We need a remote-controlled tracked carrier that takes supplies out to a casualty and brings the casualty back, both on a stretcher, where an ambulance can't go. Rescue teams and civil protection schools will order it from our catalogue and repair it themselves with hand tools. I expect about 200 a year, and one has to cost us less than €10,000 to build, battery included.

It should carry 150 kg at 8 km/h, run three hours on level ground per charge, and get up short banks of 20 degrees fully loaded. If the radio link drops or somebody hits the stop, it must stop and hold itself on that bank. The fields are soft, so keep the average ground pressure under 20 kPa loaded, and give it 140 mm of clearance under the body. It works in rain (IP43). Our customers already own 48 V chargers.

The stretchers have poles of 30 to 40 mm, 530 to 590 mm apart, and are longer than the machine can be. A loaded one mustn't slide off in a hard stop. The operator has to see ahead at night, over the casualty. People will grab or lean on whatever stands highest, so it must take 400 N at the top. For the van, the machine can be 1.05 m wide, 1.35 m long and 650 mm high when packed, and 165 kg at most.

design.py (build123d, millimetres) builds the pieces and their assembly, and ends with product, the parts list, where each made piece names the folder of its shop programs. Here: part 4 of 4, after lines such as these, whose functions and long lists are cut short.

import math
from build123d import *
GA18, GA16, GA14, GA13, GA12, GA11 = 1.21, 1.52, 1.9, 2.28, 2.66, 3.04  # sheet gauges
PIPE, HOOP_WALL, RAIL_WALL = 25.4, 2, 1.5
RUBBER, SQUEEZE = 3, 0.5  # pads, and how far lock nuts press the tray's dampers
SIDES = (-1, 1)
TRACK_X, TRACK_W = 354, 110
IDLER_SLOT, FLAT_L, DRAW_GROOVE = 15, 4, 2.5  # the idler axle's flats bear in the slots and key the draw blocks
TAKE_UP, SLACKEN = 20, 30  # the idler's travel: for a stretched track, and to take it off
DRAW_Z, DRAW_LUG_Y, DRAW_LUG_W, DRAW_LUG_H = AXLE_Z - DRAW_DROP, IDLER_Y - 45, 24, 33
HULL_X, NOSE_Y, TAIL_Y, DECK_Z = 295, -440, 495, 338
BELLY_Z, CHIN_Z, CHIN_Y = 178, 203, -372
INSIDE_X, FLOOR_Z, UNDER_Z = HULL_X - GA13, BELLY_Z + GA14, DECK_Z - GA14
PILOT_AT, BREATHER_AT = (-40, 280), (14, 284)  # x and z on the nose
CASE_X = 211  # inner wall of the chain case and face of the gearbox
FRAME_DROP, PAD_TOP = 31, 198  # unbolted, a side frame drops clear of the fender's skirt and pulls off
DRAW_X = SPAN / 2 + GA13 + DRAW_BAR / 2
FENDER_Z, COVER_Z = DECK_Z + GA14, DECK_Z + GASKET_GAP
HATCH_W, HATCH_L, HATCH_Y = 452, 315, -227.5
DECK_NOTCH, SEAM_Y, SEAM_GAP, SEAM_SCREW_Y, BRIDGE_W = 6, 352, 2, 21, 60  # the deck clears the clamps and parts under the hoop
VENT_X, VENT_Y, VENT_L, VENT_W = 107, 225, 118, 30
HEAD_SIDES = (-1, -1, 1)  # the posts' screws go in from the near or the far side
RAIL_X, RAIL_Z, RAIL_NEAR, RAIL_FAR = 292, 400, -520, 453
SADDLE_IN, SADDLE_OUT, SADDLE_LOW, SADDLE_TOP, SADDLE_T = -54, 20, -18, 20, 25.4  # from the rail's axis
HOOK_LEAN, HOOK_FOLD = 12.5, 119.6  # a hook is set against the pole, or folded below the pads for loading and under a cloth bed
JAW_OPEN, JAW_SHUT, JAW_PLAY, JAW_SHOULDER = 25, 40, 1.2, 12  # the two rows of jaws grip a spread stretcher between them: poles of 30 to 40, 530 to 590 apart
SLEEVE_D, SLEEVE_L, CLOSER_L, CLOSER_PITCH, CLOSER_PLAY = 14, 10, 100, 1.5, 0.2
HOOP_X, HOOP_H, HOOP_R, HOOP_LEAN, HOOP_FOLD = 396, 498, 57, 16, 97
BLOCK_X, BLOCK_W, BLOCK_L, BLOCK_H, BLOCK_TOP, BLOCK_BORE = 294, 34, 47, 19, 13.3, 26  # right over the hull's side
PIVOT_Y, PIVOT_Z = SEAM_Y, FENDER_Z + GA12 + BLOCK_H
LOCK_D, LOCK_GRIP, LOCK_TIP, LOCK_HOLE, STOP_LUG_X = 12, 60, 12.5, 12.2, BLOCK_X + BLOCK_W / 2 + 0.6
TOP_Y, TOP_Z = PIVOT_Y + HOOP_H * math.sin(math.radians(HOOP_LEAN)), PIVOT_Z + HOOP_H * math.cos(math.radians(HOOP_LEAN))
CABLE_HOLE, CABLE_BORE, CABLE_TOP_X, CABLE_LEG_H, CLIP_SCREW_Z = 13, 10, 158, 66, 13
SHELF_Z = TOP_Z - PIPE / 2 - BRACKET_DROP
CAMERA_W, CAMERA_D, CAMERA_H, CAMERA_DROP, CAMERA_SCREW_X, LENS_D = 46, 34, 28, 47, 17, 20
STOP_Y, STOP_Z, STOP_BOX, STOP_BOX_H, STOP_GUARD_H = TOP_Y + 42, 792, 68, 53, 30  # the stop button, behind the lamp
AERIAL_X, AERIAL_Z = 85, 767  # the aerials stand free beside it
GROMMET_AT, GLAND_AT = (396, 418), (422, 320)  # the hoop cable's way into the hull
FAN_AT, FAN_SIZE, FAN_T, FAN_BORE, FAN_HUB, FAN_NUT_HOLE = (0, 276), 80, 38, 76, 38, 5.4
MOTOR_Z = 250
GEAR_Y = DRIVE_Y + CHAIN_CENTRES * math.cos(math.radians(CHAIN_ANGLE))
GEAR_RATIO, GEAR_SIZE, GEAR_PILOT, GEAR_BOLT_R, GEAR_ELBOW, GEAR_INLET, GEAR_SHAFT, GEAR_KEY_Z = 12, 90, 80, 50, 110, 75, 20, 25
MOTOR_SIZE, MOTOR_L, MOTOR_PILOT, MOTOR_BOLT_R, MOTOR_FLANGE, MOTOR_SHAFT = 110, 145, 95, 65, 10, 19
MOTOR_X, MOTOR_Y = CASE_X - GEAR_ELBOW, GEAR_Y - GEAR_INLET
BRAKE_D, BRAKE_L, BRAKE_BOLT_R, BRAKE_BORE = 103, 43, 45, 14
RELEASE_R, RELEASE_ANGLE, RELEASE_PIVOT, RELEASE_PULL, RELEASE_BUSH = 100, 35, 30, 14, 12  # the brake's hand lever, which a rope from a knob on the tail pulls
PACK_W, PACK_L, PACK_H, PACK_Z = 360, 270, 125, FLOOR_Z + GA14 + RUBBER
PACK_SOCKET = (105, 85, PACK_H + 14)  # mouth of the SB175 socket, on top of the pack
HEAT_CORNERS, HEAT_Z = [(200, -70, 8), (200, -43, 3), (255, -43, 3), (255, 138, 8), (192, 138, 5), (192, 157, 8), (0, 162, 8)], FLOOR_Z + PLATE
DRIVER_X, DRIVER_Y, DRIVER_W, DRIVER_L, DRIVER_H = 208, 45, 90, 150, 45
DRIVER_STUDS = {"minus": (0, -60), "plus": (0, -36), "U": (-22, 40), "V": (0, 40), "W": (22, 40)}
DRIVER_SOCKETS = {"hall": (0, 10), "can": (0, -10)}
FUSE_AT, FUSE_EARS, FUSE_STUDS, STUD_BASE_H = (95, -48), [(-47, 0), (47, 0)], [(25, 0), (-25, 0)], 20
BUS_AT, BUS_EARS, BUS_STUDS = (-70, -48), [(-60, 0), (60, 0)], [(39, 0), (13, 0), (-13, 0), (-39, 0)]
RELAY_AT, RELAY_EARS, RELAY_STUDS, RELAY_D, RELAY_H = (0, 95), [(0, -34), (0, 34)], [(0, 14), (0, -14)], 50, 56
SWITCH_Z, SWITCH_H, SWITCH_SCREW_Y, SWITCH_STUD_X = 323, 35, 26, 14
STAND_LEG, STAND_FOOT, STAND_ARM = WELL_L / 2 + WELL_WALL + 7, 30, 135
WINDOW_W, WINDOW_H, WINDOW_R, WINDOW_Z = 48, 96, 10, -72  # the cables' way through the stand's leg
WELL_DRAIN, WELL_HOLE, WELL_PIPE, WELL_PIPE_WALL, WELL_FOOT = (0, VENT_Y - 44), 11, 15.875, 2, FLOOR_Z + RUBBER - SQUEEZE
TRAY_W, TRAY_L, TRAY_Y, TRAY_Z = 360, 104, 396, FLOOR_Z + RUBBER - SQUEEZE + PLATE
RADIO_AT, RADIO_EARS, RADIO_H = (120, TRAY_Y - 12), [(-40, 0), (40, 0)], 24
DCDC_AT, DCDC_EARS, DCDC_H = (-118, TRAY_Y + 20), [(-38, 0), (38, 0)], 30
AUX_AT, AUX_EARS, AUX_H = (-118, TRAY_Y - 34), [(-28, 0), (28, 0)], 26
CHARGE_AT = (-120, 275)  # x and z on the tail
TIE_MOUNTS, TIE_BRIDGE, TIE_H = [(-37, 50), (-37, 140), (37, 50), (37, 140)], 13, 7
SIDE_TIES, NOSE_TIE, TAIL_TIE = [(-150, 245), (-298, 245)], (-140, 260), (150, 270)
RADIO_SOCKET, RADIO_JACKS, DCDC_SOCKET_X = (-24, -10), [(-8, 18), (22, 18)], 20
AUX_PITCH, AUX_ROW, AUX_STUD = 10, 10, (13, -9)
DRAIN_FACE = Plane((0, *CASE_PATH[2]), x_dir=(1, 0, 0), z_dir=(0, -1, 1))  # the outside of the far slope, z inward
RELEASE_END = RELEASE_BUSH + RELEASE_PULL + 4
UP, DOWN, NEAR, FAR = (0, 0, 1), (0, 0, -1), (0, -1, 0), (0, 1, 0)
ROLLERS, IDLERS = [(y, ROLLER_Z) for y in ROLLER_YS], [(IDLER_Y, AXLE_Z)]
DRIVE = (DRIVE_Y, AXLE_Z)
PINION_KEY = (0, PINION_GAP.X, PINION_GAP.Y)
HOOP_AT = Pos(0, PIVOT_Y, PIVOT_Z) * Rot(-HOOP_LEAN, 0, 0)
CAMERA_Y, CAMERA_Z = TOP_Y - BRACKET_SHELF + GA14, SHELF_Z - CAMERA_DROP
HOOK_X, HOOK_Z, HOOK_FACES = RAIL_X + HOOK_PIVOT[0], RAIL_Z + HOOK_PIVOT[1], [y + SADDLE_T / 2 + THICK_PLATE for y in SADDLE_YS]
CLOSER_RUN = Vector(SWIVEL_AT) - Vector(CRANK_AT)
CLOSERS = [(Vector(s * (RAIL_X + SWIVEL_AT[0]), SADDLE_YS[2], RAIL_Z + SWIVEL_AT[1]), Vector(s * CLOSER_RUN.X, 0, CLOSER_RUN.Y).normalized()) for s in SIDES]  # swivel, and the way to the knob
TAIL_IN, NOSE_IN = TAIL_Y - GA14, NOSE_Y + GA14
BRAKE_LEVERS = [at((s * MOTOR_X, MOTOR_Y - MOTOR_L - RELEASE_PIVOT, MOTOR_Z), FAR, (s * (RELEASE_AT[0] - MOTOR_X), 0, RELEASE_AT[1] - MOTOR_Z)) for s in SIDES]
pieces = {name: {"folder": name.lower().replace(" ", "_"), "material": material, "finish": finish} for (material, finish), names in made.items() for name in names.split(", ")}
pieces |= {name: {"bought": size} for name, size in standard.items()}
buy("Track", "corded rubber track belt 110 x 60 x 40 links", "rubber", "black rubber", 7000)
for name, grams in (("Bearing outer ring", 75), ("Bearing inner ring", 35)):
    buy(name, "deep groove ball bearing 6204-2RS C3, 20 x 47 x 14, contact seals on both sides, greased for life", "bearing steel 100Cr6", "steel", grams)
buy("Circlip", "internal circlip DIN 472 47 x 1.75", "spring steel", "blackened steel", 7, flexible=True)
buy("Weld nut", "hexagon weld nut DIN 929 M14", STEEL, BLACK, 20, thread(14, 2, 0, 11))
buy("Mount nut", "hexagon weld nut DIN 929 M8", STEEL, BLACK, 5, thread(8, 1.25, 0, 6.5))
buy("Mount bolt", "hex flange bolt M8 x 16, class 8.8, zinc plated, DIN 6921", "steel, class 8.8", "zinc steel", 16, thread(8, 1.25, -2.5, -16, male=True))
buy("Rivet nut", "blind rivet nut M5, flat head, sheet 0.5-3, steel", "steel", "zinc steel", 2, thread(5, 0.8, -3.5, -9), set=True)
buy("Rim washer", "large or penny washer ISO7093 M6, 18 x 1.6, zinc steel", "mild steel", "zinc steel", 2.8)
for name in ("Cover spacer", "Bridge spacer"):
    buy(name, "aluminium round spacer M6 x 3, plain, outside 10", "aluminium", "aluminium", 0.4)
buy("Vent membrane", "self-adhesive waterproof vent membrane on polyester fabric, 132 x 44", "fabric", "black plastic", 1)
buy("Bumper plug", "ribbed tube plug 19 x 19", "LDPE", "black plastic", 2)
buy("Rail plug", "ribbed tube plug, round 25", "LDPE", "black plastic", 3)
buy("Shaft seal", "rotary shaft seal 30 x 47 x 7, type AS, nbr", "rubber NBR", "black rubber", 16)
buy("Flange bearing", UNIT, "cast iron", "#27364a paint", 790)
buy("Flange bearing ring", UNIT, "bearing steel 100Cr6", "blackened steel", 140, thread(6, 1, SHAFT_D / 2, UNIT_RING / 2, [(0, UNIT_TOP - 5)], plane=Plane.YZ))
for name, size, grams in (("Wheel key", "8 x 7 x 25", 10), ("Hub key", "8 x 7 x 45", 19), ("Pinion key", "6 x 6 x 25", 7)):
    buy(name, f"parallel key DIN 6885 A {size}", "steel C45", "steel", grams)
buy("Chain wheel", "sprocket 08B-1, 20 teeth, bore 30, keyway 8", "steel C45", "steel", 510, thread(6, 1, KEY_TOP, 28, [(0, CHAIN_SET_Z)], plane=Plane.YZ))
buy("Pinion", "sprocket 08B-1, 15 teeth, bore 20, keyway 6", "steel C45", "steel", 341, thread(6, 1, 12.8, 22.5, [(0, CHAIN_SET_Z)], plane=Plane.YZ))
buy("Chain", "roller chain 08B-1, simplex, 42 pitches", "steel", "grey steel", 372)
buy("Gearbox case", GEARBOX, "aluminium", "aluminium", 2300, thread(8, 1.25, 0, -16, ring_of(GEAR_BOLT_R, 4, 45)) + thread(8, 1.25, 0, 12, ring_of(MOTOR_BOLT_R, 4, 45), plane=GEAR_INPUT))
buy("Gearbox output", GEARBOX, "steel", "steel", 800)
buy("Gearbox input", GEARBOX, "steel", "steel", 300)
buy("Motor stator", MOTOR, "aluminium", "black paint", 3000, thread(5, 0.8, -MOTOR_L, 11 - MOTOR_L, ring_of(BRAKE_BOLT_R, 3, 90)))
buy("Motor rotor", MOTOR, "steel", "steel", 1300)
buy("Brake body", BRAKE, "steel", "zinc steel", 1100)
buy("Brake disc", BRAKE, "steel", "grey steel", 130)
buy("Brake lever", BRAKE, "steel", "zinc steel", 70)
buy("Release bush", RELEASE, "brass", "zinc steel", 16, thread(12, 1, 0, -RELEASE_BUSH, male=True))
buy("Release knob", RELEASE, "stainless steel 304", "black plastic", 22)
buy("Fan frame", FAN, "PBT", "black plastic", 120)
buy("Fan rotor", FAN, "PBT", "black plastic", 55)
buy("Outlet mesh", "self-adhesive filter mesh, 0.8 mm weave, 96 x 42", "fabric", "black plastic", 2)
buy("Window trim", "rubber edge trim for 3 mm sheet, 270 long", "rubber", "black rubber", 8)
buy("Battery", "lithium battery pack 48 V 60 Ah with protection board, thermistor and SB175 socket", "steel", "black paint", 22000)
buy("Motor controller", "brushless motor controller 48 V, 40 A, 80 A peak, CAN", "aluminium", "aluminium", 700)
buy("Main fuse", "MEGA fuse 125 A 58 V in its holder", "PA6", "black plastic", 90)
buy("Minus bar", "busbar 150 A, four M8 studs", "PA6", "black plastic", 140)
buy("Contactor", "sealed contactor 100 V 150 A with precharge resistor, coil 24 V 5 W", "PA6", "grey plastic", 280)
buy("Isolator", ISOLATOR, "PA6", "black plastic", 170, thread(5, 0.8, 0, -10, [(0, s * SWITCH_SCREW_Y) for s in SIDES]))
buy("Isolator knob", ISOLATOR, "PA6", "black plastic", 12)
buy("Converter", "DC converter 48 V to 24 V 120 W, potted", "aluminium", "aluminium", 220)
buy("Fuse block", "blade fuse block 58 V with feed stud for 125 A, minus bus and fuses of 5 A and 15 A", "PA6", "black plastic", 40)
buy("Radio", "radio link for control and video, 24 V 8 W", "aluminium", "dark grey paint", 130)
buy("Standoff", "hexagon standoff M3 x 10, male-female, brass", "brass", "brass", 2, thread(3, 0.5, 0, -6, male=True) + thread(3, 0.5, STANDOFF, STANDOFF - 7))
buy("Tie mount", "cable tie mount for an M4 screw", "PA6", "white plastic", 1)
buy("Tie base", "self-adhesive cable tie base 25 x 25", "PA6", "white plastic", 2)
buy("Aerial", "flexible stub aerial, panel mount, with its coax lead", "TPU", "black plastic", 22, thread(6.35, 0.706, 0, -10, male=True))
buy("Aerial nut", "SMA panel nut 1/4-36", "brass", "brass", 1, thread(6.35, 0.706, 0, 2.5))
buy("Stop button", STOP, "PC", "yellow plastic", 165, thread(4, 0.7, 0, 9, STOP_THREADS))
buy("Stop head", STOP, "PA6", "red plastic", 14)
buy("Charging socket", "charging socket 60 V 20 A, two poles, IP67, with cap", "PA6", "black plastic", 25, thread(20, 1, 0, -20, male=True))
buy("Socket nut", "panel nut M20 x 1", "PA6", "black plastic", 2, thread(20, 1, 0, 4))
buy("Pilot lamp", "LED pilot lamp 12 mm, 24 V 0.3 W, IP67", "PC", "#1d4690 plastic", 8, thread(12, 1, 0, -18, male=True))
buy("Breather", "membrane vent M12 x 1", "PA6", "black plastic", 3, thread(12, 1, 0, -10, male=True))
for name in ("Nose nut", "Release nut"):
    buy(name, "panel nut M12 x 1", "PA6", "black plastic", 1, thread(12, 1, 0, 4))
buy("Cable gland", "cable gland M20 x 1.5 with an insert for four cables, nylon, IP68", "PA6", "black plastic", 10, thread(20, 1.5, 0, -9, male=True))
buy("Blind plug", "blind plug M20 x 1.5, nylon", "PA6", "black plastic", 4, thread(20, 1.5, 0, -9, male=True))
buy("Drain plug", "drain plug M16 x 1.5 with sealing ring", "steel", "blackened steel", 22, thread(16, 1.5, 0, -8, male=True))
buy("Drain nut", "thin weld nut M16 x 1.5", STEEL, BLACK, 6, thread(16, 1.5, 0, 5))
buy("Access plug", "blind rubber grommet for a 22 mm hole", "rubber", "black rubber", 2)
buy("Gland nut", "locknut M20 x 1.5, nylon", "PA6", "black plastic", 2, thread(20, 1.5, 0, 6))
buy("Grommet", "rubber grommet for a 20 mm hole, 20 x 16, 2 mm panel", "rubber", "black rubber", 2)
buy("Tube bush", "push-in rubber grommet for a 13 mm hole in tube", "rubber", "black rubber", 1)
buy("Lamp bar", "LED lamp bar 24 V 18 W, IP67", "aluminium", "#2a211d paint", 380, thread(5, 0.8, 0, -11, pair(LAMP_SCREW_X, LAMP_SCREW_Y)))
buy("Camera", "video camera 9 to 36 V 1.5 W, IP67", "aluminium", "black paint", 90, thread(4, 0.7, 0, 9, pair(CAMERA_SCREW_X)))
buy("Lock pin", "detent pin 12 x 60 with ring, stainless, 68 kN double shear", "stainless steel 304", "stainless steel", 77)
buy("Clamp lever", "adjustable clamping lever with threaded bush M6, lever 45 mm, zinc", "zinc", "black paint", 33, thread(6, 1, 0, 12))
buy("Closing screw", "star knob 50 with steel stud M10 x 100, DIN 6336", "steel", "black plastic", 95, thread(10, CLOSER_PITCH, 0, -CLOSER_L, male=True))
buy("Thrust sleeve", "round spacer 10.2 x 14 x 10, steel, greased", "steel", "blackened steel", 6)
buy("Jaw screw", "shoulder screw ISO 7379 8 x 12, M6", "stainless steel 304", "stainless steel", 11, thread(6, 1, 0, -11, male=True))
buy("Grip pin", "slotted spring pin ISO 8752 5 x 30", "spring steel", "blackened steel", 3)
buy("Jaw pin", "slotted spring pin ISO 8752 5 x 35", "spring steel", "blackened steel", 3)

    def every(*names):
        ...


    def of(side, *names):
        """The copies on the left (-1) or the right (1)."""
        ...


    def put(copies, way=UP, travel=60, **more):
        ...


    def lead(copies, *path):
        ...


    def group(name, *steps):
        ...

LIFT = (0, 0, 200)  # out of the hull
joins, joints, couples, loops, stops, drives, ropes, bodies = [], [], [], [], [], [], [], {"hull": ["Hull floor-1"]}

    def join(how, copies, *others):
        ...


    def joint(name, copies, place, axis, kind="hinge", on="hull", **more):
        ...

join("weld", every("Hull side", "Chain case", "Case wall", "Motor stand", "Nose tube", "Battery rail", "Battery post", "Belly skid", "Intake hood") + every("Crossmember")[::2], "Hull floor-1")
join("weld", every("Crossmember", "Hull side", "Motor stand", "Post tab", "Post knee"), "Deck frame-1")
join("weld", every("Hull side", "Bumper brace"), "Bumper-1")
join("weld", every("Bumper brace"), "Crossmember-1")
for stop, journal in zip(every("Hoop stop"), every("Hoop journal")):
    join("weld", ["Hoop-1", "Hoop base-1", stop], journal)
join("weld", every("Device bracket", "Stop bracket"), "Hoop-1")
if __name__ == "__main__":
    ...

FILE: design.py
    for guard, k in zip(every("Guard channel"), (1, 2, 2)):
        join("weld", [guard], f"Hull side-{k}")
    join("press", every("Bumper plug"), "Bumper-1")
    join("press", every("Tube bush"), "Hoop-1")
    join("glue", every("Deck gasket", "Hatch gasket"), "Deck frame-1")
    join("glue", every("Bridge gasket"), "Deck bridge-1")
    join("press", every("Bridge nut"), "Deck bridge-1")
    join("glue", every("Vent membrane"), "Deck-1")
    join("glue", every("Hatch pull"), "Hatch-1")  # bedded in sealant, and held by its screws
    join("glue", every("Isolator"), "Switch stand-1")  # likewise
    join("weld", every("Drain pipe"), "Switch stand-1")
    join("glue", every("Pipe seal"), "Hull floor-1")
    join("press", every("Floor stud", "Fan nut"), "Hull floor-1")
    join("press", every("Frame nut"), "Deck frame-1")
    join("glue", every("Tie base")[:2], "Hull side-1")
    join("glue", every("Tie base")[2:], "Hull floor-1")
    join("glue", every("Well collar"), "Switch stand-1")
    for pad, carrier in zip(every("Battery pad", "Battery cushion", "Vent filter", "Intake filter", "Outlet mesh"), every("Battery rail", "Battery bar", "Vent baffle", "Intake hood", "Hull side")):
        join("glue", [pad], carrier)

    weld_hull = [put("Hull floor-1"), put(every("Floor stud"), DOWN), put(every("Fan nut"), FAR), put("Intake hood-1", FAR), put(every("Battery rail", "Battery post"), UP, 200), put(every("Belly skid"), DOWN)]
    fit_shafts, fit_drives, fit_sprockets, fit_tracks, fit_clamps = [], [], [], [], []
    for s, side in zip(SIDES, ("left", "right")):
        OUT, IN, AXIS = (s, 0, 0), (-s, 0, 0), (1, 0, 0)

        def one(name):
            return of(s, name)[0]

        beam, lugs, posts = f"{side.title()} track beam-1", of(s, "Draw lug"), of(s, "Side post")
        (*outer_bolts, inner_bolt), (*stand_nuts, plate_nut) = of(s, "Mount bolt"), of(s, "Mount nut")
        join("weld", of(s, "Chain case", "Chain guard", "Post knee", "Gusset") + lugs[:1] + every("Crossmember", "Battery rail"), one("Hull side"))
        join("weld", of(s, "Case wall", "Drain nut"), one("Chain case"))
        join("weld", of(s, "Jack lug") + [plate_nut], one("Motor plate"))
        join("weld", of(s, "Chain guard") + stand_nuts, one("Motor stand"))
        join("weld", posts + of(s, "Side strut", "Weld nut") + lugs[1:], beam)
        for k, bar in enumerate(of(s, "Near top bar", "Far top bar")):
            join("weld", posts[k:k + 2] + [of(s, "Side strut")[k]], bar)
            join("stake", of(s, "Rivet nut")[3 * k:3 * k + 3], bar)
        for copy, tube in zip(of(s, "Tube insert", "Gusset"), every("Crossmember") + every("Crossmember")[::2]):
            join("weld", [copy], tube)
        weld_hull += [group(f"{side} stand", put(one("Motor stand")), put(stand_nuts, IN)), put(f"@{side} stand", UP, 200),
                      put(one("Hull side"), OUT), put(of(s, "Chain guard", "Post knee"), UP, 200),
                      group(f"{side} case", put(one("Chain case")), put(one("Drain nut"))), put(f"@{side} case", DOWN, 150), put(one("Case wall"), IN), put(lugs[0], NEAR)]

        # Drive shaft, sprocket and chain wheel
        units, rings, grubs, bolts, rims = (of(s, name) for name in ("Flange bearing", "Flange bearing ring", "Ring screw", "Bearing bolt", "Sprocket rim"))
        sprocket = f"{side} sprocket"
        join("press", of(s, "Shaft seal"), one("Seal carrier"))
        join("glue", of(s, "Seal carrier"), one("Hull side"))  # flange sealant; the bearing's bolts hold it
        joint(sprocket, of(s, "Drive shaft", "Flange bearing ring", "Ring screw", "Wheel key", "Hub key", "Sprocket hub", "Hub screw", "Hub spacer", "Sprocket star", "Star bolt", "Sprocket rim", "Rim washer", "Rim screw", "Rim nut", "Chain wheel", "Wheel screw"), (s * TRACK_X, *DRIVE), AXIS)
        fit_shafts += [  # the bearing follows the shaft, which a setting sleeve centres in the carrier; the sleeve comes out before the key goes in
            group(f"{side} seal", put(one("Seal carrier")), put(one("Shaft seal"), OUT)), lead(f"@{side} seal", (-s * 50, 0, 0), (0, 0, 100), (0, -110, 0), LIFT),
            put(one("Drive shaft"), OUT, 220), put([units[0], rings[0]], OUT, 180), put(of(s, "Bearing washer")[:2], OUT), put(bolts[:2], OUT), put(grubs[0], FAR, 20), lead(one("Wheel key"), (0, 0, 100), (-s * 25, -110, 0), LIFT),
            lead(one("Chain wheel"), (-s * 30, 0, 0), (0, 0, 115), (0, -110, 0), LIFT), lead(one("Wheel screw"), (0, 0, 100), (-s * 25, -110, 0), LIFT)]
        fit_sprockets += [
            put(one("Hub key"), UP, 20),
            group(sprocket, put(one("Sprocket hub")), put(one("Sprocket star"), OUT), put(of(s, "Star bolt"), OUT), put(rims[0], IN), put(rims[1], OUT),
                  put(of(s, "Rim washer")[::2], IN), put(of(s, "Rim washer")[1::2], OUT), put(of(s, "Rim screw"), IN, 90), put(of(s, "Rim nut"), OUT)),
            put(f"@{sprocket}", OUT, 160), put(one("Hub screw"), UP, 20), put(one("Hub spacer"), OUT, 100)]

        # Rollers and idler
        axle_bolts, tensioner, unlocked = of(s, "Axle bolt"), f"{side} tensioner", {f"{side} {end} lock nut": 60 for end in ("inner", "outer")}
        blocks, idler_bolts = of(s, "Draw block"), of(s, "Idler bolt")
        for k, (wheel, axle, place) in enumerate(zip(of(s, "Roller", "Idler"), of(s, "Roller axle", "Idler axle"), ROLLERS + IDLERS)):
            outer, inner, clips, ends = (copies[2 * k:2 * k + 2] for copies in (of(s, "Bearing outer ring"), of(s, "Bearing inner ring"), of(s, "Circlip"), of(s, "Roller spacer")))
            sleeve, idler = of(s, "Bearing spacer")[k], place in IDLERS
            name = f"{side} idler" if idler else f"{side} roller {k + 1}"
            if idler:
                joint(tensioner, [axle, sleeve] + inner + ends + blocks + idler_bolts, (s * TRACK_X, *place), NEAR, "slide", range=[-SLACKEN, TAKE_UP], after=unlocked,
                      holds_by=[blocks[1], beam])  # both bolts are eased to move it, and tightened again
            join("press", outer, wheel)
            joint(name, [wheel] + outer + clips, (s * TRACK_X, *place), AXIS, on=tensioner if idler else "hull")
            couples.append({"follows": name, "drive": sprocket, "between": [wheel, one("Sprocket star")], "belt": one("Track")})
            fit_tracks += [
                group(name, put(wheel), put(clips[0], IN), put(clips[1], OUT), put([outer[0], inner[0]], IN), put(sleeve, OUT, 80), put([outer[1], inner[1]], OUT), put(axle, OUT, 180), put(ends[0], IN), put(ends[1], OUT)),
                put(f"@{name}", OUT, 180)]
        draw_screws, draw_nuts = of(s, "Draw screw"), of(s, "Draw nut")
        for e, end, screw, nut in zip(SIDES, ("inner", "outer"), draw_screws, draw_nuts):
            place = (s * (TRACK_X + e * DRAW_X), DRAW_LUG_Y, DRAW_Z)
            joint(f"{side} {end} draw screw", [screw], place, FAR, after=unlocked)
            joint(f"{side} {end} lock nut", [nut], place, FAR, "screw", f"{side} {end} draw screw", pitch=1.5, range=[0, 60])  # tight, it clamps the lug against the screw's head
        couples += [{"follows": tensioner, "drive": f"{side} outer draw screw", "ratio": 1.5 / 360, "between": [blocks[1], draw_screws[1]]},
                    {"follows": f"{side} inner draw screw", "drive": tensioner, "ratio": 360 / 1.5, "between": [draw_screws[0], blocks[0]]}]
        stops += [{"joint": tensioner, "at": end, "between": [one("Idler axle"), beam]} for end in (-SLACKEN, TAKE_UP)]
        fit_tracks += [  # a track is changed with the fender and all above it in place
            put(blocks[0], IN, 30), put(axle_bolts[::2] + idler_bolts[:1], IN), {"put": [one("Track")], "in_place": "wound"},  # endless: it is flexed on from the side with the idler slid back
            group(f"{side} frame", put(beam), put(of(s, "Weld nut"), IN), put(lugs[1], OUT), put(posts + of(s, "Side strut")), put(of(s, "Near top bar", "Far top bar")), put(of(s, "Rivet nut"))),
            lead(f"@{side} frame", (s * FLAT_L, 0, 0), (0, 0, -FRAME_DROP), (s * 100, 0, 0)), put(blocks[1], OUT), put(of(s, "Frame screw") + axle_bolts[1::2] + idler_bolts[1:], OUT), put(of(s, "Edge screw")),
            put([units[1], rings[1]], OUT), put(of(s, "Bearing washer")[2:], OUT), put(bolts[2:], OUT), put(grubs[1], FAR, 20),
            put(draw_nuts[0], IN, 30), put(draw_nuts[1], OUT, 30), put(draw_screws, NEAR, 100)]

        # Motor, brake, gearbox and chain
        joint(f"{side} pinion", of(s, "Gearbox output", "Pinion", "Pinion key", "Pinion screw"), (s * CASE_X, GEAR_Y, MOTOR_Z), AXIS)
        joint(f"{side} rotor", of(s, "Motor rotor", "Gearbox input", "Brake disc"), (s * MOTOR_X, MOTOR_Y, MOTOR_Z), (0, s, 0))
        couples += [{"follows": f"{side} pinion", "drive": sprocket, "between": of(s, "Pinion", "Chain wheel"), "belt": one("Chain")},
                    {"follows": f"{side} rotor", "drive": f"{side} pinion", "ratio": GEAR_RATIO, "between": of(s, "Gearbox input", "Gearbox output"), "unit": True}]
        drives.append({"joint": sprocket, "by": of(s, "Motor stator", "Motor rotor"), "rated": 70, "peak": 140, "speed": 1110, "brake": True})  # 4.8 N m x 16 x 0.92
        fit_drives += [
            group(f"{side} plate", put(one("Motor plate")), put(plate_nut, OUT), put(of(s, "Jack lug")), put(of(s, "Jack screw"))),
            group(f"{side} drive", put(of(s, "Gearbox case", "Gearbox output", "Gearbox input")), put(of(s, "Motor stator", "Motor rotor"), NEAR), put(of(s, "Motor screw"), NEAR, 30),
                  put(of(s, "Brake body", "Brake disc", "Brake lever"), NEAR), put(of(s, "Brake screw"), NEAR), put(f"@{side} plate", OUT), put(of(s, "Gearbox bolt"), OUT),
                  put(one("Pinion key"), PINION_KEY, 20), put(one("Pinion"), OUT), put(one("Pinion screw"), PINION_KEY, 20)),
            put(f"@{side} drive", UP, 200), put(outer_bolts, OUT, 120), put(inner_bolt, IN, 30), put(of(s, "Access plug"), OUT), {"put": [one("Chain")], "in_place": "wound"}]  # closed with a joining link

        # Hand release: pulled with 50 N and turned, the knob holds the brake open for pushing or towing
        release, pivot = f"{side} release", BRAKE_LEVERS[s > 0]
        eye = (pivot * Pos(RELEASE_R, 0)).position
        joint(release, of(s, "Release knob"), (eye.X, TAIL_Y, eye.Z), FAR, "slide", range=[0, RELEASE_PULL], holds_by=of(s, "Release knob", "Release bush"))
        joint(f"{side} brake lever", of(s, "Brake lever"), pivot.position, -pivot.y_axis.direction, range=[0, math.degrees(RELEASE_PULL / RELEASE_R)])
        couples.append({"follows": f"{side} brake lever", "drive": release, "ratio": math.degrees(1 / RELEASE_R), "cable": True})
        stops += [{"joint": release, "at": end, "between": of(s, "Release knob", "Release bush")} for end in (0, RELEASE_PULL)]
        ropes.append({"d": 1.5, "finish": "steel", "through": [[f"{side} brake lever", eye, FAR], [release, (eye.X, TAIL_Y - RELEASE_END, eye.Z), FAR]]})

        # Stretcher clamps: 3 N m on the knob draws 1450 N, which gives 45 N m on the rail and 390 N at each jaw; the screw locks itself
        rail, swivel, knob, barrel = (f"{side} {name}" for name in ("clamps", "swivel", "closing screw", "barrel nut"))
        jaws, jaw_screws, sleeves, (centre, way) = of(s, "Clamp jaw", "Crank jaw"), of(s, "Jaw screw"), of(s, "Thrust sleeve"), CLOSERS[s > 0]
        crank = centre - way * CLOSER_RUN.length
        join("press", of(s, "Rail plug", "Grip pin", "Jaw pin"), one("Rail"))
        joint(rail, jaws + of(s, "Rail", "Rail grip", "Rail plug", "Grip pin", "Jaw pin"), (s * RAIL_X, 0, RAIL_Z), (0, -s, 0), range=[-JAW_OPEN, JAW_SHUT])
        joint(swivel, of(s, "Swivel"), centre, (0, -s, 0))
        joint(knob, of(s, "Closing screw", "Collar nut") + sleeves, centre, -way, on=swivel)
        joint(barrel, of(s, "Barrel nut"), crank, way, "slide", swivel)
        couples.append({"follows": knob, "drive": barrel, "ratio": 360 / CLOSER_PITCH, "between": of(s, "Closing screw", "Barrel nut")})
        loops.append({"between": [barrel, rail], "at": crank, "axis": FAR})
        stops += [{"joint": rail, "at": end, "between": [jaws[0], jaw_screws[0]]} for end in (-JAW_OPEN, JAW_SHUT)]
        thread_on = [put(one("Rail")), put(one("Rail grip"), NEAR), put(one("Grip pin"), OUT)]
        for k, saddle in enumerate(of(s, "Saddle", "Screw saddle")):
            post, pad, hook, stud, washer, lever, pin = (of(s, name)[k] for name in ("Clamp post", "Saddle pad", "Clamp hook", "Hook screw", "Lever washer", "Clamp lever", "Jaw pin"))
            name, cover = f"{side} hook {k + 1}", ("Hatch-1", "Deck-1", "Tail deck-1")[k]
            joint(name, [hook], (s * HOOK_X, HOOK_FACES[k], HOOK_Z), (0, -s, 0), range=[-HOOK_LEAN, HOOK_FOLD], holds_by=[hook, saddle])  # its lever clamps it
            stops += [{"joint": name, "at": -HOOK_LEAN, "between": [hook, jaws[k]]}, {"joint": name, "at": HOOK_FOLD, "between": [hook, cover]}]
            join("glue", [pad], saddle)
            thread_on += [put(post, FAR, 900), put(saddle, FAR, 900), put(of(s, "Saddle screw")[2 * k:2 * k + 2] + [stud], NEAR), put(pad), put(jaws[k], FAR, 900), put(pin, OUT),
                          put(of(s, "Jaw screw", "Barrel nut")[k], FAR), put(hook, FAR), put(washer, FAR), put(lever, FAR)]
        thread_on += [put(one("Swivel"), FAR), put(sleeves[1], way), lead(sleeves[0], -way * 8, (0, 0, -40)), put(one("Collar nut"), DOWN), put(one("Closing screw"), way, 110), put(one("Rail plug"), FAR)]
        fit_clamps += [group(rail, *thread_on), lead(f"@{rail}", (0, 0, 45), (-s * 80, 0, 0), LIFT)]
        for k, (screw, nut) in enumerate(zip(of(s, "Post screw"), of(s, "Post nut"))):
            head, aside = HEAD_SIDES[k // 2], Vector(OUT if k % 2 else IN) * 150
            fit_clamps += [lead(nut, aside), lead(screw, (0, head * 25, 0), aside)]

        joint(f"{side} lock pin", of(s, "Lock pin"), (s * BLOCK_X, PIVOT_Y, PIVOT_Z), NEAR, "slide", range=[0, LOCK_GRIP + LOCK_TIP + 30], loose=True)  # its sprung ball keeps it in until it is pulled with 50 N

    joint("hoop", every("Hoop base", "Hoop journal", "Hoop", "Hoop stop", "Device bracket", "Lamp bar", "Lamp screw", "Camera", "Camera screw", "Clip screw", "Clip nut", "Tube bush",
                        "Stop bracket", "Stop button", "Stop head", "Stop screw", "Aerial", "Aerial nut") + ["Tie mount-5"],
          (0, PIVOT_Y, PIVOT_Z), (1, 0, 0), range=[0, HOOP_FOLD], holds_by=["Lock pin-1", "Hoop journal-1"])  # both pins hold it
    joint("fan", every("Fan rotor"), (FAN_AT[0], TAIL_IN, FAN_AT[1]), NEAR)
    stops += [{"joint": "hoop", "at": 0, "between": ["Hoop stop-1", "Hoop foot-1"]}, {"joint": "hoop", "at": HOOP_FOLD, "between": ["Hoop-1", "Rail-1"]}]

    weld_hull += [put(every("Crossmember")), put(of(-1, "Tube insert"), (-1, 0, 0)), put(of(1, "Tube insert"), (1, 0, 0)),
                  *[put(of(s, "Gusset"), (s, 0, 0)) for s in SIDES], put("Guard channel-1", (-1, 0, 0)), put(every("Guard channel")[1:], (1, 0, 0)),
                  group("deck frame", put("Deck frame-1"), put(every("Frame nut"), DOWN)), put("@deck frame"), put(every("Post tab")),
                  put("Nose tube-1", NEAR, 120), put("Bumper-1", NEAR), put(every("Bumper brace"))]
    fit_electrics = [
        put("Bumper plug-1", (-1, 0, 0)), put(["Bumper plug-2", "Cable gland-1"], (1, 0, 0)), put("Blind plug-1", (-1, 0, 0)), *[lead(of(s, "Gland nut"), (-s * 30, 0, 0), (0, 12, 0), (-s * 120, 0, 0), LIFT) for s in SIDES],
        *[lead(of(s, "Outlet mesh"), (-s * 60, 0, 0), LIFT) for s in SIDES], put(every("Drain plug"), -DRAIN_FACE.z_dir), put("Intake filter-1", DOWN),
        lead(every("Fan frame", "Fan rotor"), (0, -80, 0), LIFT), lead(every("Fan screw"), (0, -80, 0), LIFT),
        put(every("Pilot lamp", "Breather"), NEAR, 30), lead(every("Nose nut") + ["Tie base-3"], (0, 100, 0), LIFT),
        lead(every("Tie base")[:2], (130, 0, 0), LIFT), lead("Tie base-4", (0, -80, 0), LIFT),
        group("power plate", put("Heat plate-1"), put(every("Motor controller", "Main fuse", "Minus bar", "Contactor") + every("Tie mount")[:4]), put(every("Plate screw"))),
        lead("@power plate", (0, 0, 25), (0, 70, 0), LIFT), put(every("Plate nut"), UP, 30), put(every("Tray damper"), UP, 30),
        group("control tray", put("Control tray-1"), put(every("Standoff")), put(every("Radio", "Converter", "Fuse block")), put(every("Tray screw")), put("Control board-1"), put(every("Board screw"))),
        put("@control tray", UP, 200), put(every("Tray nut"), UP, 30),
        put("Charging socket-1", FAR), *[put(of(s, "Release bush", "Release knob"), FAR) for s in SIDES], lead(every("Socket nut", "Release nut"), (0, -150, 0), LIFT),
        put("Pipe seal-1", UP, 200), group("switch", put("Switch stand-1"), put("Drain pipe-1", DOWN), put(every("Isolator", "Isolator knob"), DOWN, 170), put(every("Isolator screw")), put("Window trim-1", FAR)), put("@switch", UP, 200), put(every("Stand nut"), UP, 200)]
    close_up = [
        put(every("Left fender", "Right fender")), put(every("Fender screw", "Grommet", "Hoop foot")), put(every("Deck gasket", "Hatch gasket")), put(every("Cover spacer")), put(every("Foot screw", "Pivot block")),
        group("hoop bar", put("Hoop base-1"), *[put(of(s, name), (s, 0, 0)) for s in SIDES for name in ("Hoop journal", "Hoop stop")]),
        group("hoop", put("Hoop-1"), put("@hoop bar", NEAR), put("Device bracket-1", DOWN), put("Stop bracket-1", FAR), put("Clip screw-1", NEAR), *[lead(copy, (0, 15, 0), (0, 0, -100)) for copy in ("Tie mount-5", "Clip nut-1")],
              put(every("Stop button", "Stop head"), FAR), put(every("Aerial"), FAR), put(every("Stop screw", "Aerial nut"), NEAR, 100),
              put("Lamp bar-1", DOWN, 90), put(every("Lamp screw"), UP, 12), lead("Camera-1", (0, 8, 0), (0, 0, -60)), put(every("Camera screw"), NEAR),
              put("Tube bush-1", (1, 0, 0)), put("Tube bush-2", Vector(DOWN).rotate(Axis.X, -HOOP_LEAN))),
        put("@hoop"), put(every("Block strap")), put(every("Block screw")), put(every("Lock pin"), NEAR, 90)]
    shut = [  # covers and battery come and go with hoop and clamps in place
        group("tail deck", put("Deck bridge-1"), put(every("Bridge nut"), DOWN), put("Bridge gasket-1"), put(every("Bridge spacer")), put("Tail deck-1"), put(every("Bridge screw"))),
        lead("@tail deck", (0, 0, 1), (0, -45, 0), (0, 0, 3), (0, -95, 0), LIFT), put(every("Tail screw"), UP, 200), put("Well collar-1"),
        group("deck", put("Deck-1"), put(every("Vent membrane"), DOWN), put(every("Vent filter"), DOWN), put(every("Vent baffle"), DOWN), put(every("Vent screw")), put(every("Vent nut"), DOWN)),
        lead("@deck", (0, -40, 23), LIFT) | {"turn": {"at": (0, SEAM_Y - SEAM_GAP / 2, COVER_Z), "axis": (1, 0, 0), "angle": -30}}, put(every("Deck screw"), UP, 20),
        put(every("Battery pad"), UP, 200), put("Battery-1", UP, 200), group("battery bar", put("Battery bar-1"), put("Battery cushion-1", DOWN)), put("@battery bar"), put(every("Bar bolt")),
        group("hatch", put("Hatch-1"), put("Hatch pull-1"), put(every("Pull screw")), put(every("Pull nut"), DOWN)), put("@hatch", UP, 200), put(every("Hatch screw"))]

    # 48 V, 70 A (140 A for seconds): battery > 125 A fuse > isolator > contactor > both controllers > three phases to each motor; back by the minus bar.
    # 48 V, 10 A: isolator > fuse block, by a lead as heavy as the main ones; from there 15 A fuse > charging socket, and 5 A fuse > converter. The isolator cuts all of it.
    # 24 V, 4 A: converter > board J1, and there three fuses side by side, so that no short outside the hull takes the link down:
    #   2 A fuse, 0.9 A: logic, radio (J6), fan (J9) and pilot lamp (J3).   1.5 A fuse, 0.8 A: lamp bar (Q4, J7) and camera (J7).
    #   4 A fuse, 2.3 A: both contacts of the stop button (J2) > contactor coil (Q1) and brakes (Q2, Q3) on J3: the button cuts the drives and sets the brakes.
    # 3.3 V, 0.1 A: made on the board.   Hall sensors and thermistor of each motor go to its controller, which is on CAN (J4, J5).

    harnesses = []

    def harness(name, after, ends, runs, wires=(), cables=(), holds=None):
        harnesses.append({"name": name, "after": after, "ends": ends, "holds": holds or {}, "runs": runs, "wires": list(wires), "cables": list(cables)})

    def end(copy, by, place, out=UP, row=(1, 0, 0), **more):
        return {"on": copy, "by": by, "at": place, "out": out, "row": row, **more}

    def on_top(centre, offset, z):
        return (centre[0] + offset[0], centre[1] + offset[1], z)

    def lug(copy, size, place, heading, stud=UP):
        return end(copy, f"ring M{size}", place, Vector(1, 0, 0).rotate(Axis.Z, heading), stud)

    def on_board(reference, **more):
        return {"board": "Control board-1", "ref": reference, **more}

    def plate_tie(k, radius):
        return {"tie": f"Tie mount-{k + 1}", "at": on_top(TIE_MOUNTS[k], (0, TIE_BRIDGE), HEAT_Z + TIE_H + radius), "along": FAR}

    def fuse_lug(k, heading):
        return lug("Main fuse-1", 8, on_top(FUSE_AT, FUSE_STUDS[k], HEAT_Z + STUD_BASE_H), heading)

    def minus_lug(k, heading):
        return lug("Minus bar-1", 8, on_top(BUS_AT, BUS_STUDS[k], HEAT_Z + STUD_BASE_H), heading)

    def relay_lug(k, heading):
        return lug("Contactor-1", 8, on_top(RELAY_AT, RELAY_STUDS[k], HEAT_Z + RELAY_H), heading)

    def switch_lug(s, heading):
        return lug("Isolator-1", 8, (s * SWITCH_STUD_X, VENT_Y, SWITCH_Z - GA12 - SWITCH_H), heading, DOWN) | {"after": "Window trim-1"}  # tightened on the bench

    def block_terminals(column, row):
        return end("Fuse block-1", "ferrule", on_top(AUX_AT, (column * AUX_PITCH, row * AUX_ROW), TRAY_Z + AUX_H), pitch=AUX_PITCH)

    def power_lead(name, net, amps, first, way, second, after="Stand nut-1", **holds):
        harness(name, after, {"a": first, "b": second}, [["a", *way, "b"]], [[net, "a.1", "b.1", "16 mm2 silicone " + ("black" if net == "0V" else "red"), amps]], holds=holds)

    harness("Battery lead", "Stand nut-1", {"pack": end("Battery-1", "SB175", Vector(PACK_SOCKET) + Vector(0, HATCH_Y, PACK_Z), (1, 0, 0), FAR, after="Battery-1"), "fuse": fuse_lug(0, -15), "bar": minus_lug(0, -25)},
            [["pack", 275, (235, -125, 295), (215, -72, 240), "fuse"], ["pack", 350, (210, -115, 300), (160, -76, 270), (60, -74, 228), "bar"]],
            [["+48V_PACK", "pack.1", "fuse.1", "16 mm2 silicone red", 70], ["0V", "pack.2", "bar.1", "16 mm2 silicone black", 70]])
    power_lead("Fuse to isolator", "+48V_FUSED", 70, fuse_lug(1, 125), [194, (34, 15, 266), "arm", 120], switch_lug(1, -90),
               arm={"tie": "Switch stand-1", "at": (SWITCH_STUD_X, VENT_Y - STAND_ARM + 12, SWITCH_Z - GA12 - 4), "along": FAR})
    power_lead("Isolator to contactor", "+48V_ON", 68, switch_lug(-1, -95), [107], relay_lug(0, 105))
    power_lead("Fuse block feed", "+48V_ON", 10, switch_lug(-1, 90), [57, "window", 140, (-40, 345, 235)], lug("Fuse block-1", 6, on_top(AUX_AT, AUX_STUD, TRAY_Z + AUX_H), 0),
               window={"tie": "Window trim-1", "at": (5.5 - WINDOW_W / 2, VENT_Y + STAND_LEG - 1, SWITCH_Z - 50), "along": (0, 1, -0.4)})

    for s, side in zip(SIDES, ("Left", "Right")):
        driver, motor, seat, top = of(s, "Motor controller")[0], of(s, "Motor stator")[0], (s * DRIVER_X, DRIVER_Y), HEAT_Z + DRIVER_H
        inward, outlet = 90 + 90 * s, s * (MOTOR_X + MOTOR_SIZE / 2 + 2)
        power_lead(f"{side} controller plus", "+48V_DRIVE", 34, relay_lug(1, -90 + 35 * s), [225, (s * 38, 30, 240), (s * 100, 6, 234)], lug(driver, 6, on_top(seat, DRIVER_STUDS["plus"], top), inward), "@right drive")
        power_lead(f"{side} controller minus", "0V", 34, minus_lug(2 - s, 95 - 55 * s), [265, (50, -16, 200)] if s > 0 else [100], lug(driver, 6, on_top(seat, DRIVER_STUDS["minus"], top), inward), "@right drive")
        for k, (phase, colour) in enumerate(list(zip("UVW", ("yellow", "green", "blue")))[::s]):
            harness(f"{side} motor phase {phase}", "@right drive", {"motor": end(motor, "lead", (outlet, MOTOR_Y - 82 + 20 * k, MOTOR_Z - 10), (s, 0, 0), FAR), "stud": lug(driver, 6, on_top(seat, DRIVER_STUDS[phase], top), 90)},
                    [["motor", 60 + 33 * k, "stud"]], [[f"{side[0]}_{phase}", "motor.1", "stud.1", f"6 mm2 silicone {colour}", 40]])
        halls = zip(("5V", "HALL_A", "HALL_B", "HALL_C", "NTC", "SENSE_0V"), ("red", "yellow", "green", "blue", "white", "black"))
        harness(f"{side} motor sensors", "@right drive", {"motor": end(motor, "lead", (outlet, MOTOR_Y - 118, MOTOR_Z + 12), (s, 0, 0), FAR, pitch=1.5), "plug": end(driver, "JST XH 6", on_top(seat, DRIVER_SOCKETS["hall"], top))},
                [{"via": ["motor", 85, "plug"], "cover": "sleeve"}], [[f"{side[0]}_{net}", f"motor.{k}", f"plug.{k}", f"AWG26 {colour}", 0.02] for k, (net, colour) in enumerate(halls, 1)])

    harness("Fuse block return", "Stand nut-1", {"bar": minus_lug(2, 75), "block": block_terminals(-1, -1)}, [["bar", 115, "t1", 91, "t2", 340, (-12, 290, 222), (-30, 335, 258), (-80, 352, 255), "block"]],
            [["0V", "bar.1", "block.1", "2.5 mm2 silicone black", 10]], holds={"t1": plate_tie(0, 2.2), "t2": plate_tie(1, 2.2)})
    harness("Converter feed", "Stand nut-1", {"block": block_terminals(-1, 1), "plug": end("Converter-1", "JST VH 3", on_top(DCDC_AT, (-DCDC_SOCKET_X, 0), TRAY_Z + DCDC_H))},
            [["block", 80, "plug"]], [["+48V_AUX", "block.1", "plug.1", "AWG18 red", 2], ["0V", "block.2", "plug.3", "AWG18 black", 2]])

    harness("Charging lead", "Stand nut-1", {"block": block_terminals(1, 1), "socket": end("Charging socket-1", "solder", (CHARGE_AT[0], TAIL_Y - 20, CHARGE_AT[1]), NEAR, pitch=8)},
            [["block", 135, "socket"]], [["+48V_CHARGE", "block.1", "socket.1", "2.5 mm2 silicone red", 10], ["0V", "block.2", "socket.2", "2.5 mm2 silicone black", 10]])
    harness("Board supply", "Stand nut-1", {"plug": end("Converter-1", "JST VH 2", on_top(DCDC_AT, (DCDC_SOCKET_X, 0), TRAY_Z + DCDC_H)), "board": on_board("J1")},
            [["plug", 80, "board"]], [["VIN", "plug.1", "board.1", "AWG18 red", 4], ["GND", "plug.2", "board.2", "AWG18 black", 4]])

    harness("Fan lead", "Stand nut-1", {"board": on_board("J9"), "fan": end("Fan frame-1", "lead", (FAN_AT[0] - FAN_SIZE / 2, TAIL_IN - FAN_T + 4, FAN_AT[1] - 24), (-1, 0, 0), UP, pitch=1.6)},
            [{"via": ["board", 100, "fan"], "cover": "twisted"}], [["+24V", "board.1", "fan.1", "AWG24 red", 0.5], ["GND", "board.2", "fan.2", "AWG24 black", 0.5]])
    radio_nets = [("+24V", "red", 0.35), ("GND", "black", 0.35), ("TX", "green", 0.01), ("RX", "white", 0.01), ("VIDEO", "yellow", 0.01), ("GND", "black", 0.01)]
    harness("Radio lead", "Stand nut-1", {"board": on_board("J6"), "radio": end("Radio-1", "JST XH 6", on_top(RADIO_AT, RADIO_SOCKET, TRAY_Z + RADIO_H), UP, FAR)},
            [{"via": ["board", 75, "radio"], "cover": "twisted"}], [[net, f"board.{k}", f"radio.{k}", f"AWG24 {colour}", amps] for k, (net, colour, amps) in enumerate(radio_nets, 1)])

    can_cores = [["CANH", "1", "1", "white", 0.05], ["CANL", "2", "2", "blue", 0.05], ["GND", "3", "3", "black", 0.05]]
    loom_ends = {"coils": on_board("J3"), "relay": end("Contactor-1", "lead", on_top(RELAY_AT, (0, RELAY_D / 2), HEAT_Z + 25), FAR, pitch=3),
                 "pilot": end("Pilot lamp-1", "solder", (PILOT_AT[0], NOSE_Y + 18, PILOT_AT[1]), FAR, pitch=4)}
    for s, side, reference in zip(SIDES, "lr", ("J4", "J5")):
        loom_ends |= {f"bus_{side}": on_board(reference, keyed="one bus: either socket serves"),
                      f"can_{side}": end(of(s, "Motor controller")[0], "JST XH 3", on_top((s * DRIVER_X, DRIVER_Y), DRIVER_SOCKETS["can"], HEAT_Z + DRIVER_H)),
                      f"brake_{side}": end(of(s, "Brake body")[0], "lead", (s * MOTOR_X, MOTOR_Y - MOTOR_L - BRAKE_L, MOTOR_Z - 42), NEAR, pitch=2)}
    loom_loads = [("relay", "+24V_SAFE", "RELAY", "blue", 0.2), ("brake_l", "+24V_SAFE", "BRAKE_L", "brown", 1.05), ("brake_r", "+24V_SAFE", "BRAKE_R", "grey", 1.05), ("pilot", "+24V", "GND", "black", 0.02)]
    harness("Drive loom", "@right drive", loom_ends,
            [["coils", 90, "root"], ["bus_l", 80, "root"], ["bus_r", 90, "root"], {"via": ["root", 120, "coil"], "cover": "braid"}, ["coil", 85, "relay"], {"via": ["coil", 44, "t1", 90.5, "t2", 38.5, "fork"], "cover": "braid"},
             ["fork", 100, (70, -2, 196), "brake_r"], ["fork", 160, (-40, 0, 190), "brake_l"], ["fork", 280, (75, -30, 240), (170, 0, 280), "can_r"], ["fork", 340, (-10, -28, 235), (-150, 0, 282), "can_l"],
             {"via": ["fork", 480, (20, -60, 188), (-60, -79, 186), (-200, -79, 200), (-265, -85, 238), "f1", 149, "f2", 215, (-225, -372, 250), "nose", 120, "pilot"], "cover": "sleeve"}],
            [wire for k, (load, plus, minus, colour, amps) in enumerate(loom_loads) for wire in ([plus, f"coils.{2 * k + 1}", f"{load}.1", "AWG22 red", amps], [minus, f"coils.{2 * k + 2}", f"{load}.2", f"AWG22 {colour}", amps])],
            [{"kind": "3x0.14 screened cable", "d": 4, "from": f"bus_{side}", "to": f"can_{side}", "cores": can_cores} for side in "lr"],
            {"root": {"at": (10, 300, 245), "along": NEAR}, "coil": {"at": (30, 195, 204), "along": NEAR}, "t1": plate_tie(3, 5), "t2": plate_tie(2, 5), "fork": {"at": (35, 25, 197), "along": NEAR},
             **{f"f{k}": {"tie": f"Tie base-{k}", "at": (TIE_H + 2.2 - INSIDE_X, *place), "along": NEAR} for k, place in enumerate(SIDE_TIES, 1)},
             "nose": {"tie": "Tie base-3", "at": (NOSE_TIE[0], NOSE_IN + TIE_H + 2.2, NOSE_TIE[1]), "along": (1, 0, 0)}})

    def in_hoop(x, z):
        return (HOOP_AT * Pos(x, 0, z)).position

    def along_hoop(x, z):
        return in_hoop(x, z) - in_hoop(0, 0)

    clip_y, clip_z, tail_y = TOP_Y + GA14 / 2 + TIE_H + 6.2, SHELF_Z + CLIP_SCREW_Z - 1, TAIL_IN - TIE_H - 5
    hoop_nets = [("+24V_HOOP", "red", 0.75, "lamp.1"), ("LAMP", "blue", 0.75, "lamp.2"), ("+24V_HOOP", "brown", 0.07, "camera.1"), ("GND", "black", 0.07, "camera.2"), ("VIDEO", "yellow", 0.01, "camera.3")]
    hoop_ends = {"board": on_board("J7", fitted_in_place=True), "loop": on_board("J2", fitted_in_place=True), "strip": {"by": "strip", "at": (-26, clip_y, clip_z), "along": (-1, 0, 0), "body": "hoop"},
                 "lamp": end("Lamp bar-1", "lead", (-66, TOP_Y + 6, SHELF_Z), pitch=1.5), "camera": end("Camera-1", "lead", (-CAMERA_W / 2, CAMERA_Y + 24, CAMERA_Z), (-1, 0, 0), FAR, pitch=1.5),
                 "button": end("Stop button-1", "lead", (-STOP_BOX / 2, STOP_Y + 20, STOP_Z + 10), (-1, 0, 0), UP, pitch=1.5)}
    for s, name, jack in zip(SIDES, ("control", "video"), RADIO_JACKS):
        hoop_ends |= {f"{name}_jack": end("Radio-1", "SMA", on_top(RADIO_AT, jack, TRAY_Z + RADIO_H), keyed="colour ring", fitted_in_place=True),
                      name: end(of(s, "Aerial")[0], "lead", (s * AERIAL_X, STOP_Y - 10, AERIAL_Z), NEAR)}
    harness("Hoop cable", "@hoop", hoop_ends,
            [["board", 130, "root"], ["loop", 195, (30, 436, 262), "root"], ["control_jack", 140, (85, 440, 275), "root"], ["video_jack", 150, (95, 430, 285), "root"],
             {"via": ["root", 26, "tail", 185, "gland", 250, (375, 421, 321), (*GROMMET_AT, DECK_Z), (436, 400, 392), "leg", 672, in_hoop(HOOP_X, 140), in_hoop(HOOP_X, HOOP_H - HOOP_R), in_hoop(HOOP_X - 17, HOOP_H - 17),
                      in_hoop(HOOP_X - HOOP_R, HOOP_H), in_hoop(CABLE_TOP_X + 50, HOOP_H + 3), "top", 120, (130, TOP_Y + 4, SHELF_Z - 6), "right", 47.3, "clip", 20, "left"], "cover": "braid"},
             ["right", 70, "video"], ["left", 115, "control"], ["left", 115, (-62, STOP_Y - 4, STOP_Z + 16), "button"], ["left", 19, "strip"],
             {"via": ["strip", 50, "lamp"], "cover": "shrink"}, {"via": ["strip", 95, (-46, TOP_Y + 20, SHELF_Z - 16), "camera"], "cover": "shrink"}],
            [[net, f"strip.{k}", pin, f"0.14 mm2 {colour}", amps] for k, (net, colour, amps, pin) in enumerate(hoop_nets, 1)],
            [{"kind": "5x0.14 screened flex cable", "d": 4.7, "from": "board", "to": "strip", "cores": [[net, str(k), str(k), colour, amps] for k, (net, colour, amps, _) in enumerate(hoop_nets, 1)]},
             {"kind": "2x0.34 flex cable", "d": 4.6, "from": "loop", "to": "button", "cores": [["+24V_COIL", "1", "1", "brown", 2.3], ["+24V_SAFE", "4", "2", "blue", 2.3]]},
             *[{"kind": "coax RG316", "d": 2.5, "from": f"{name}_jack", "to": name, "amps": 0.1} for name in ("control", "video")]],
            {"root": {"at": (TAIL_TIE[0] - 26, tail_y, TAIL_TIE[1]), "along": (1, 0, 0)}, "tail": {"tie": "Tie base-4", "at": (TAIL_TIE[0], tail_y, TAIL_TIE[1]), "along": (1, 0, 0)},
             "gland": {"by": "Cable gland-1", "at": (HULL_X + 8, *GLAND_AT), "along": (1, 0, 0)},
             "leg": {"by": "Tube bush-1", "at": in_hoop(HOOP_X + PIPE / 2 - 1, CABLE_LEG_H), "along": along_hoop(-1, 1)},
             "top": {"by": "Tube bush-2", "at": in_hoop(CABLE_TOP_X, HOOP_H - PIPE / 2 + 1), "along": along_hoop(-0.7, -1)},
             "right": {"at": (60, clip_y, clip_z), "along": (-1, 0, 0), "body": "hoop"}, "clip": {"tie": "Tie mount-5", "at": (TIE_BRIDGE, clip_y, clip_z), "along": (-1, 0, 0)},
             "left": {"at": (TIE_BRIDGE - 20, clip_y, clip_z), "along": (-1, 0, 0), "body": "hoop"}})

    hooks = [name for name in bodies if "hook" in name]
    product = {
        "name": "Tracked logistics and evacuation robot",
        "yearly": 200,
        "pieces": pieces,
        "bodies": bodies,
        "joins": joins,
        "joints": joints,
        "stops": stops,
        "couples": couples,
        "loops": loops,
        "cables": ropes,
        "drives": drives,
        "rolls": {"along": NEAR, "wheels": [["left sprocket", "Sprocket star-1"], ["right sprocket", "Sprocket star-2"]]},
        "tools": [{"on": "Deck frame-1", "at": (0, 0, RAIL_Z + SADDLE_TOP + RUBBER), "payload_kg": 150}],  # the load lies on the six saddles
        "carries": [{"on": every("Saddle", "Screw saddle"), "newtons": 1500}],
        "order": weld_hull + fit_electrics + fit_shafts + fit_drives + fit_sprockets + close_up + fit_clamps + fit_tracks + shut,
        "harnesses": harnesses,
        "show": [{"move": {"left clamps": -JAW_OPEN, "right clamps": -JAW_OPEN} | dict.fromkeys(hooks, HOOK_FOLD), "seconds": 1.2},
                 {"move": {"left clamps": 18, "right clamps": 18} | dict.fromkeys(hooks, 0), "seconds": 1.4},
                 {"light": True, "move": {"roll": 900}, "seconds": 2.2}, {"move": {"roll": 0}, "seconds": 2.2}],
        "spec": {"grams": 130000, "volts": 48, "watts": 3000, "ip": 43, "run_hours": 3,
                 "flows": [{"of": "water", "bar": 0, "in": (*WELL_DRAIN, SWITCH_Z - 1), "out": (*WELL_DRAIN, BELLY_Z + 1), "bore": 10}],  # rain, from the isolator's well
                 "loads": [{"on": "Hoop-1", "newtons": 400, "way": NEAR, "at": (0, TOP_Y, TOP_Z)}]},
    }
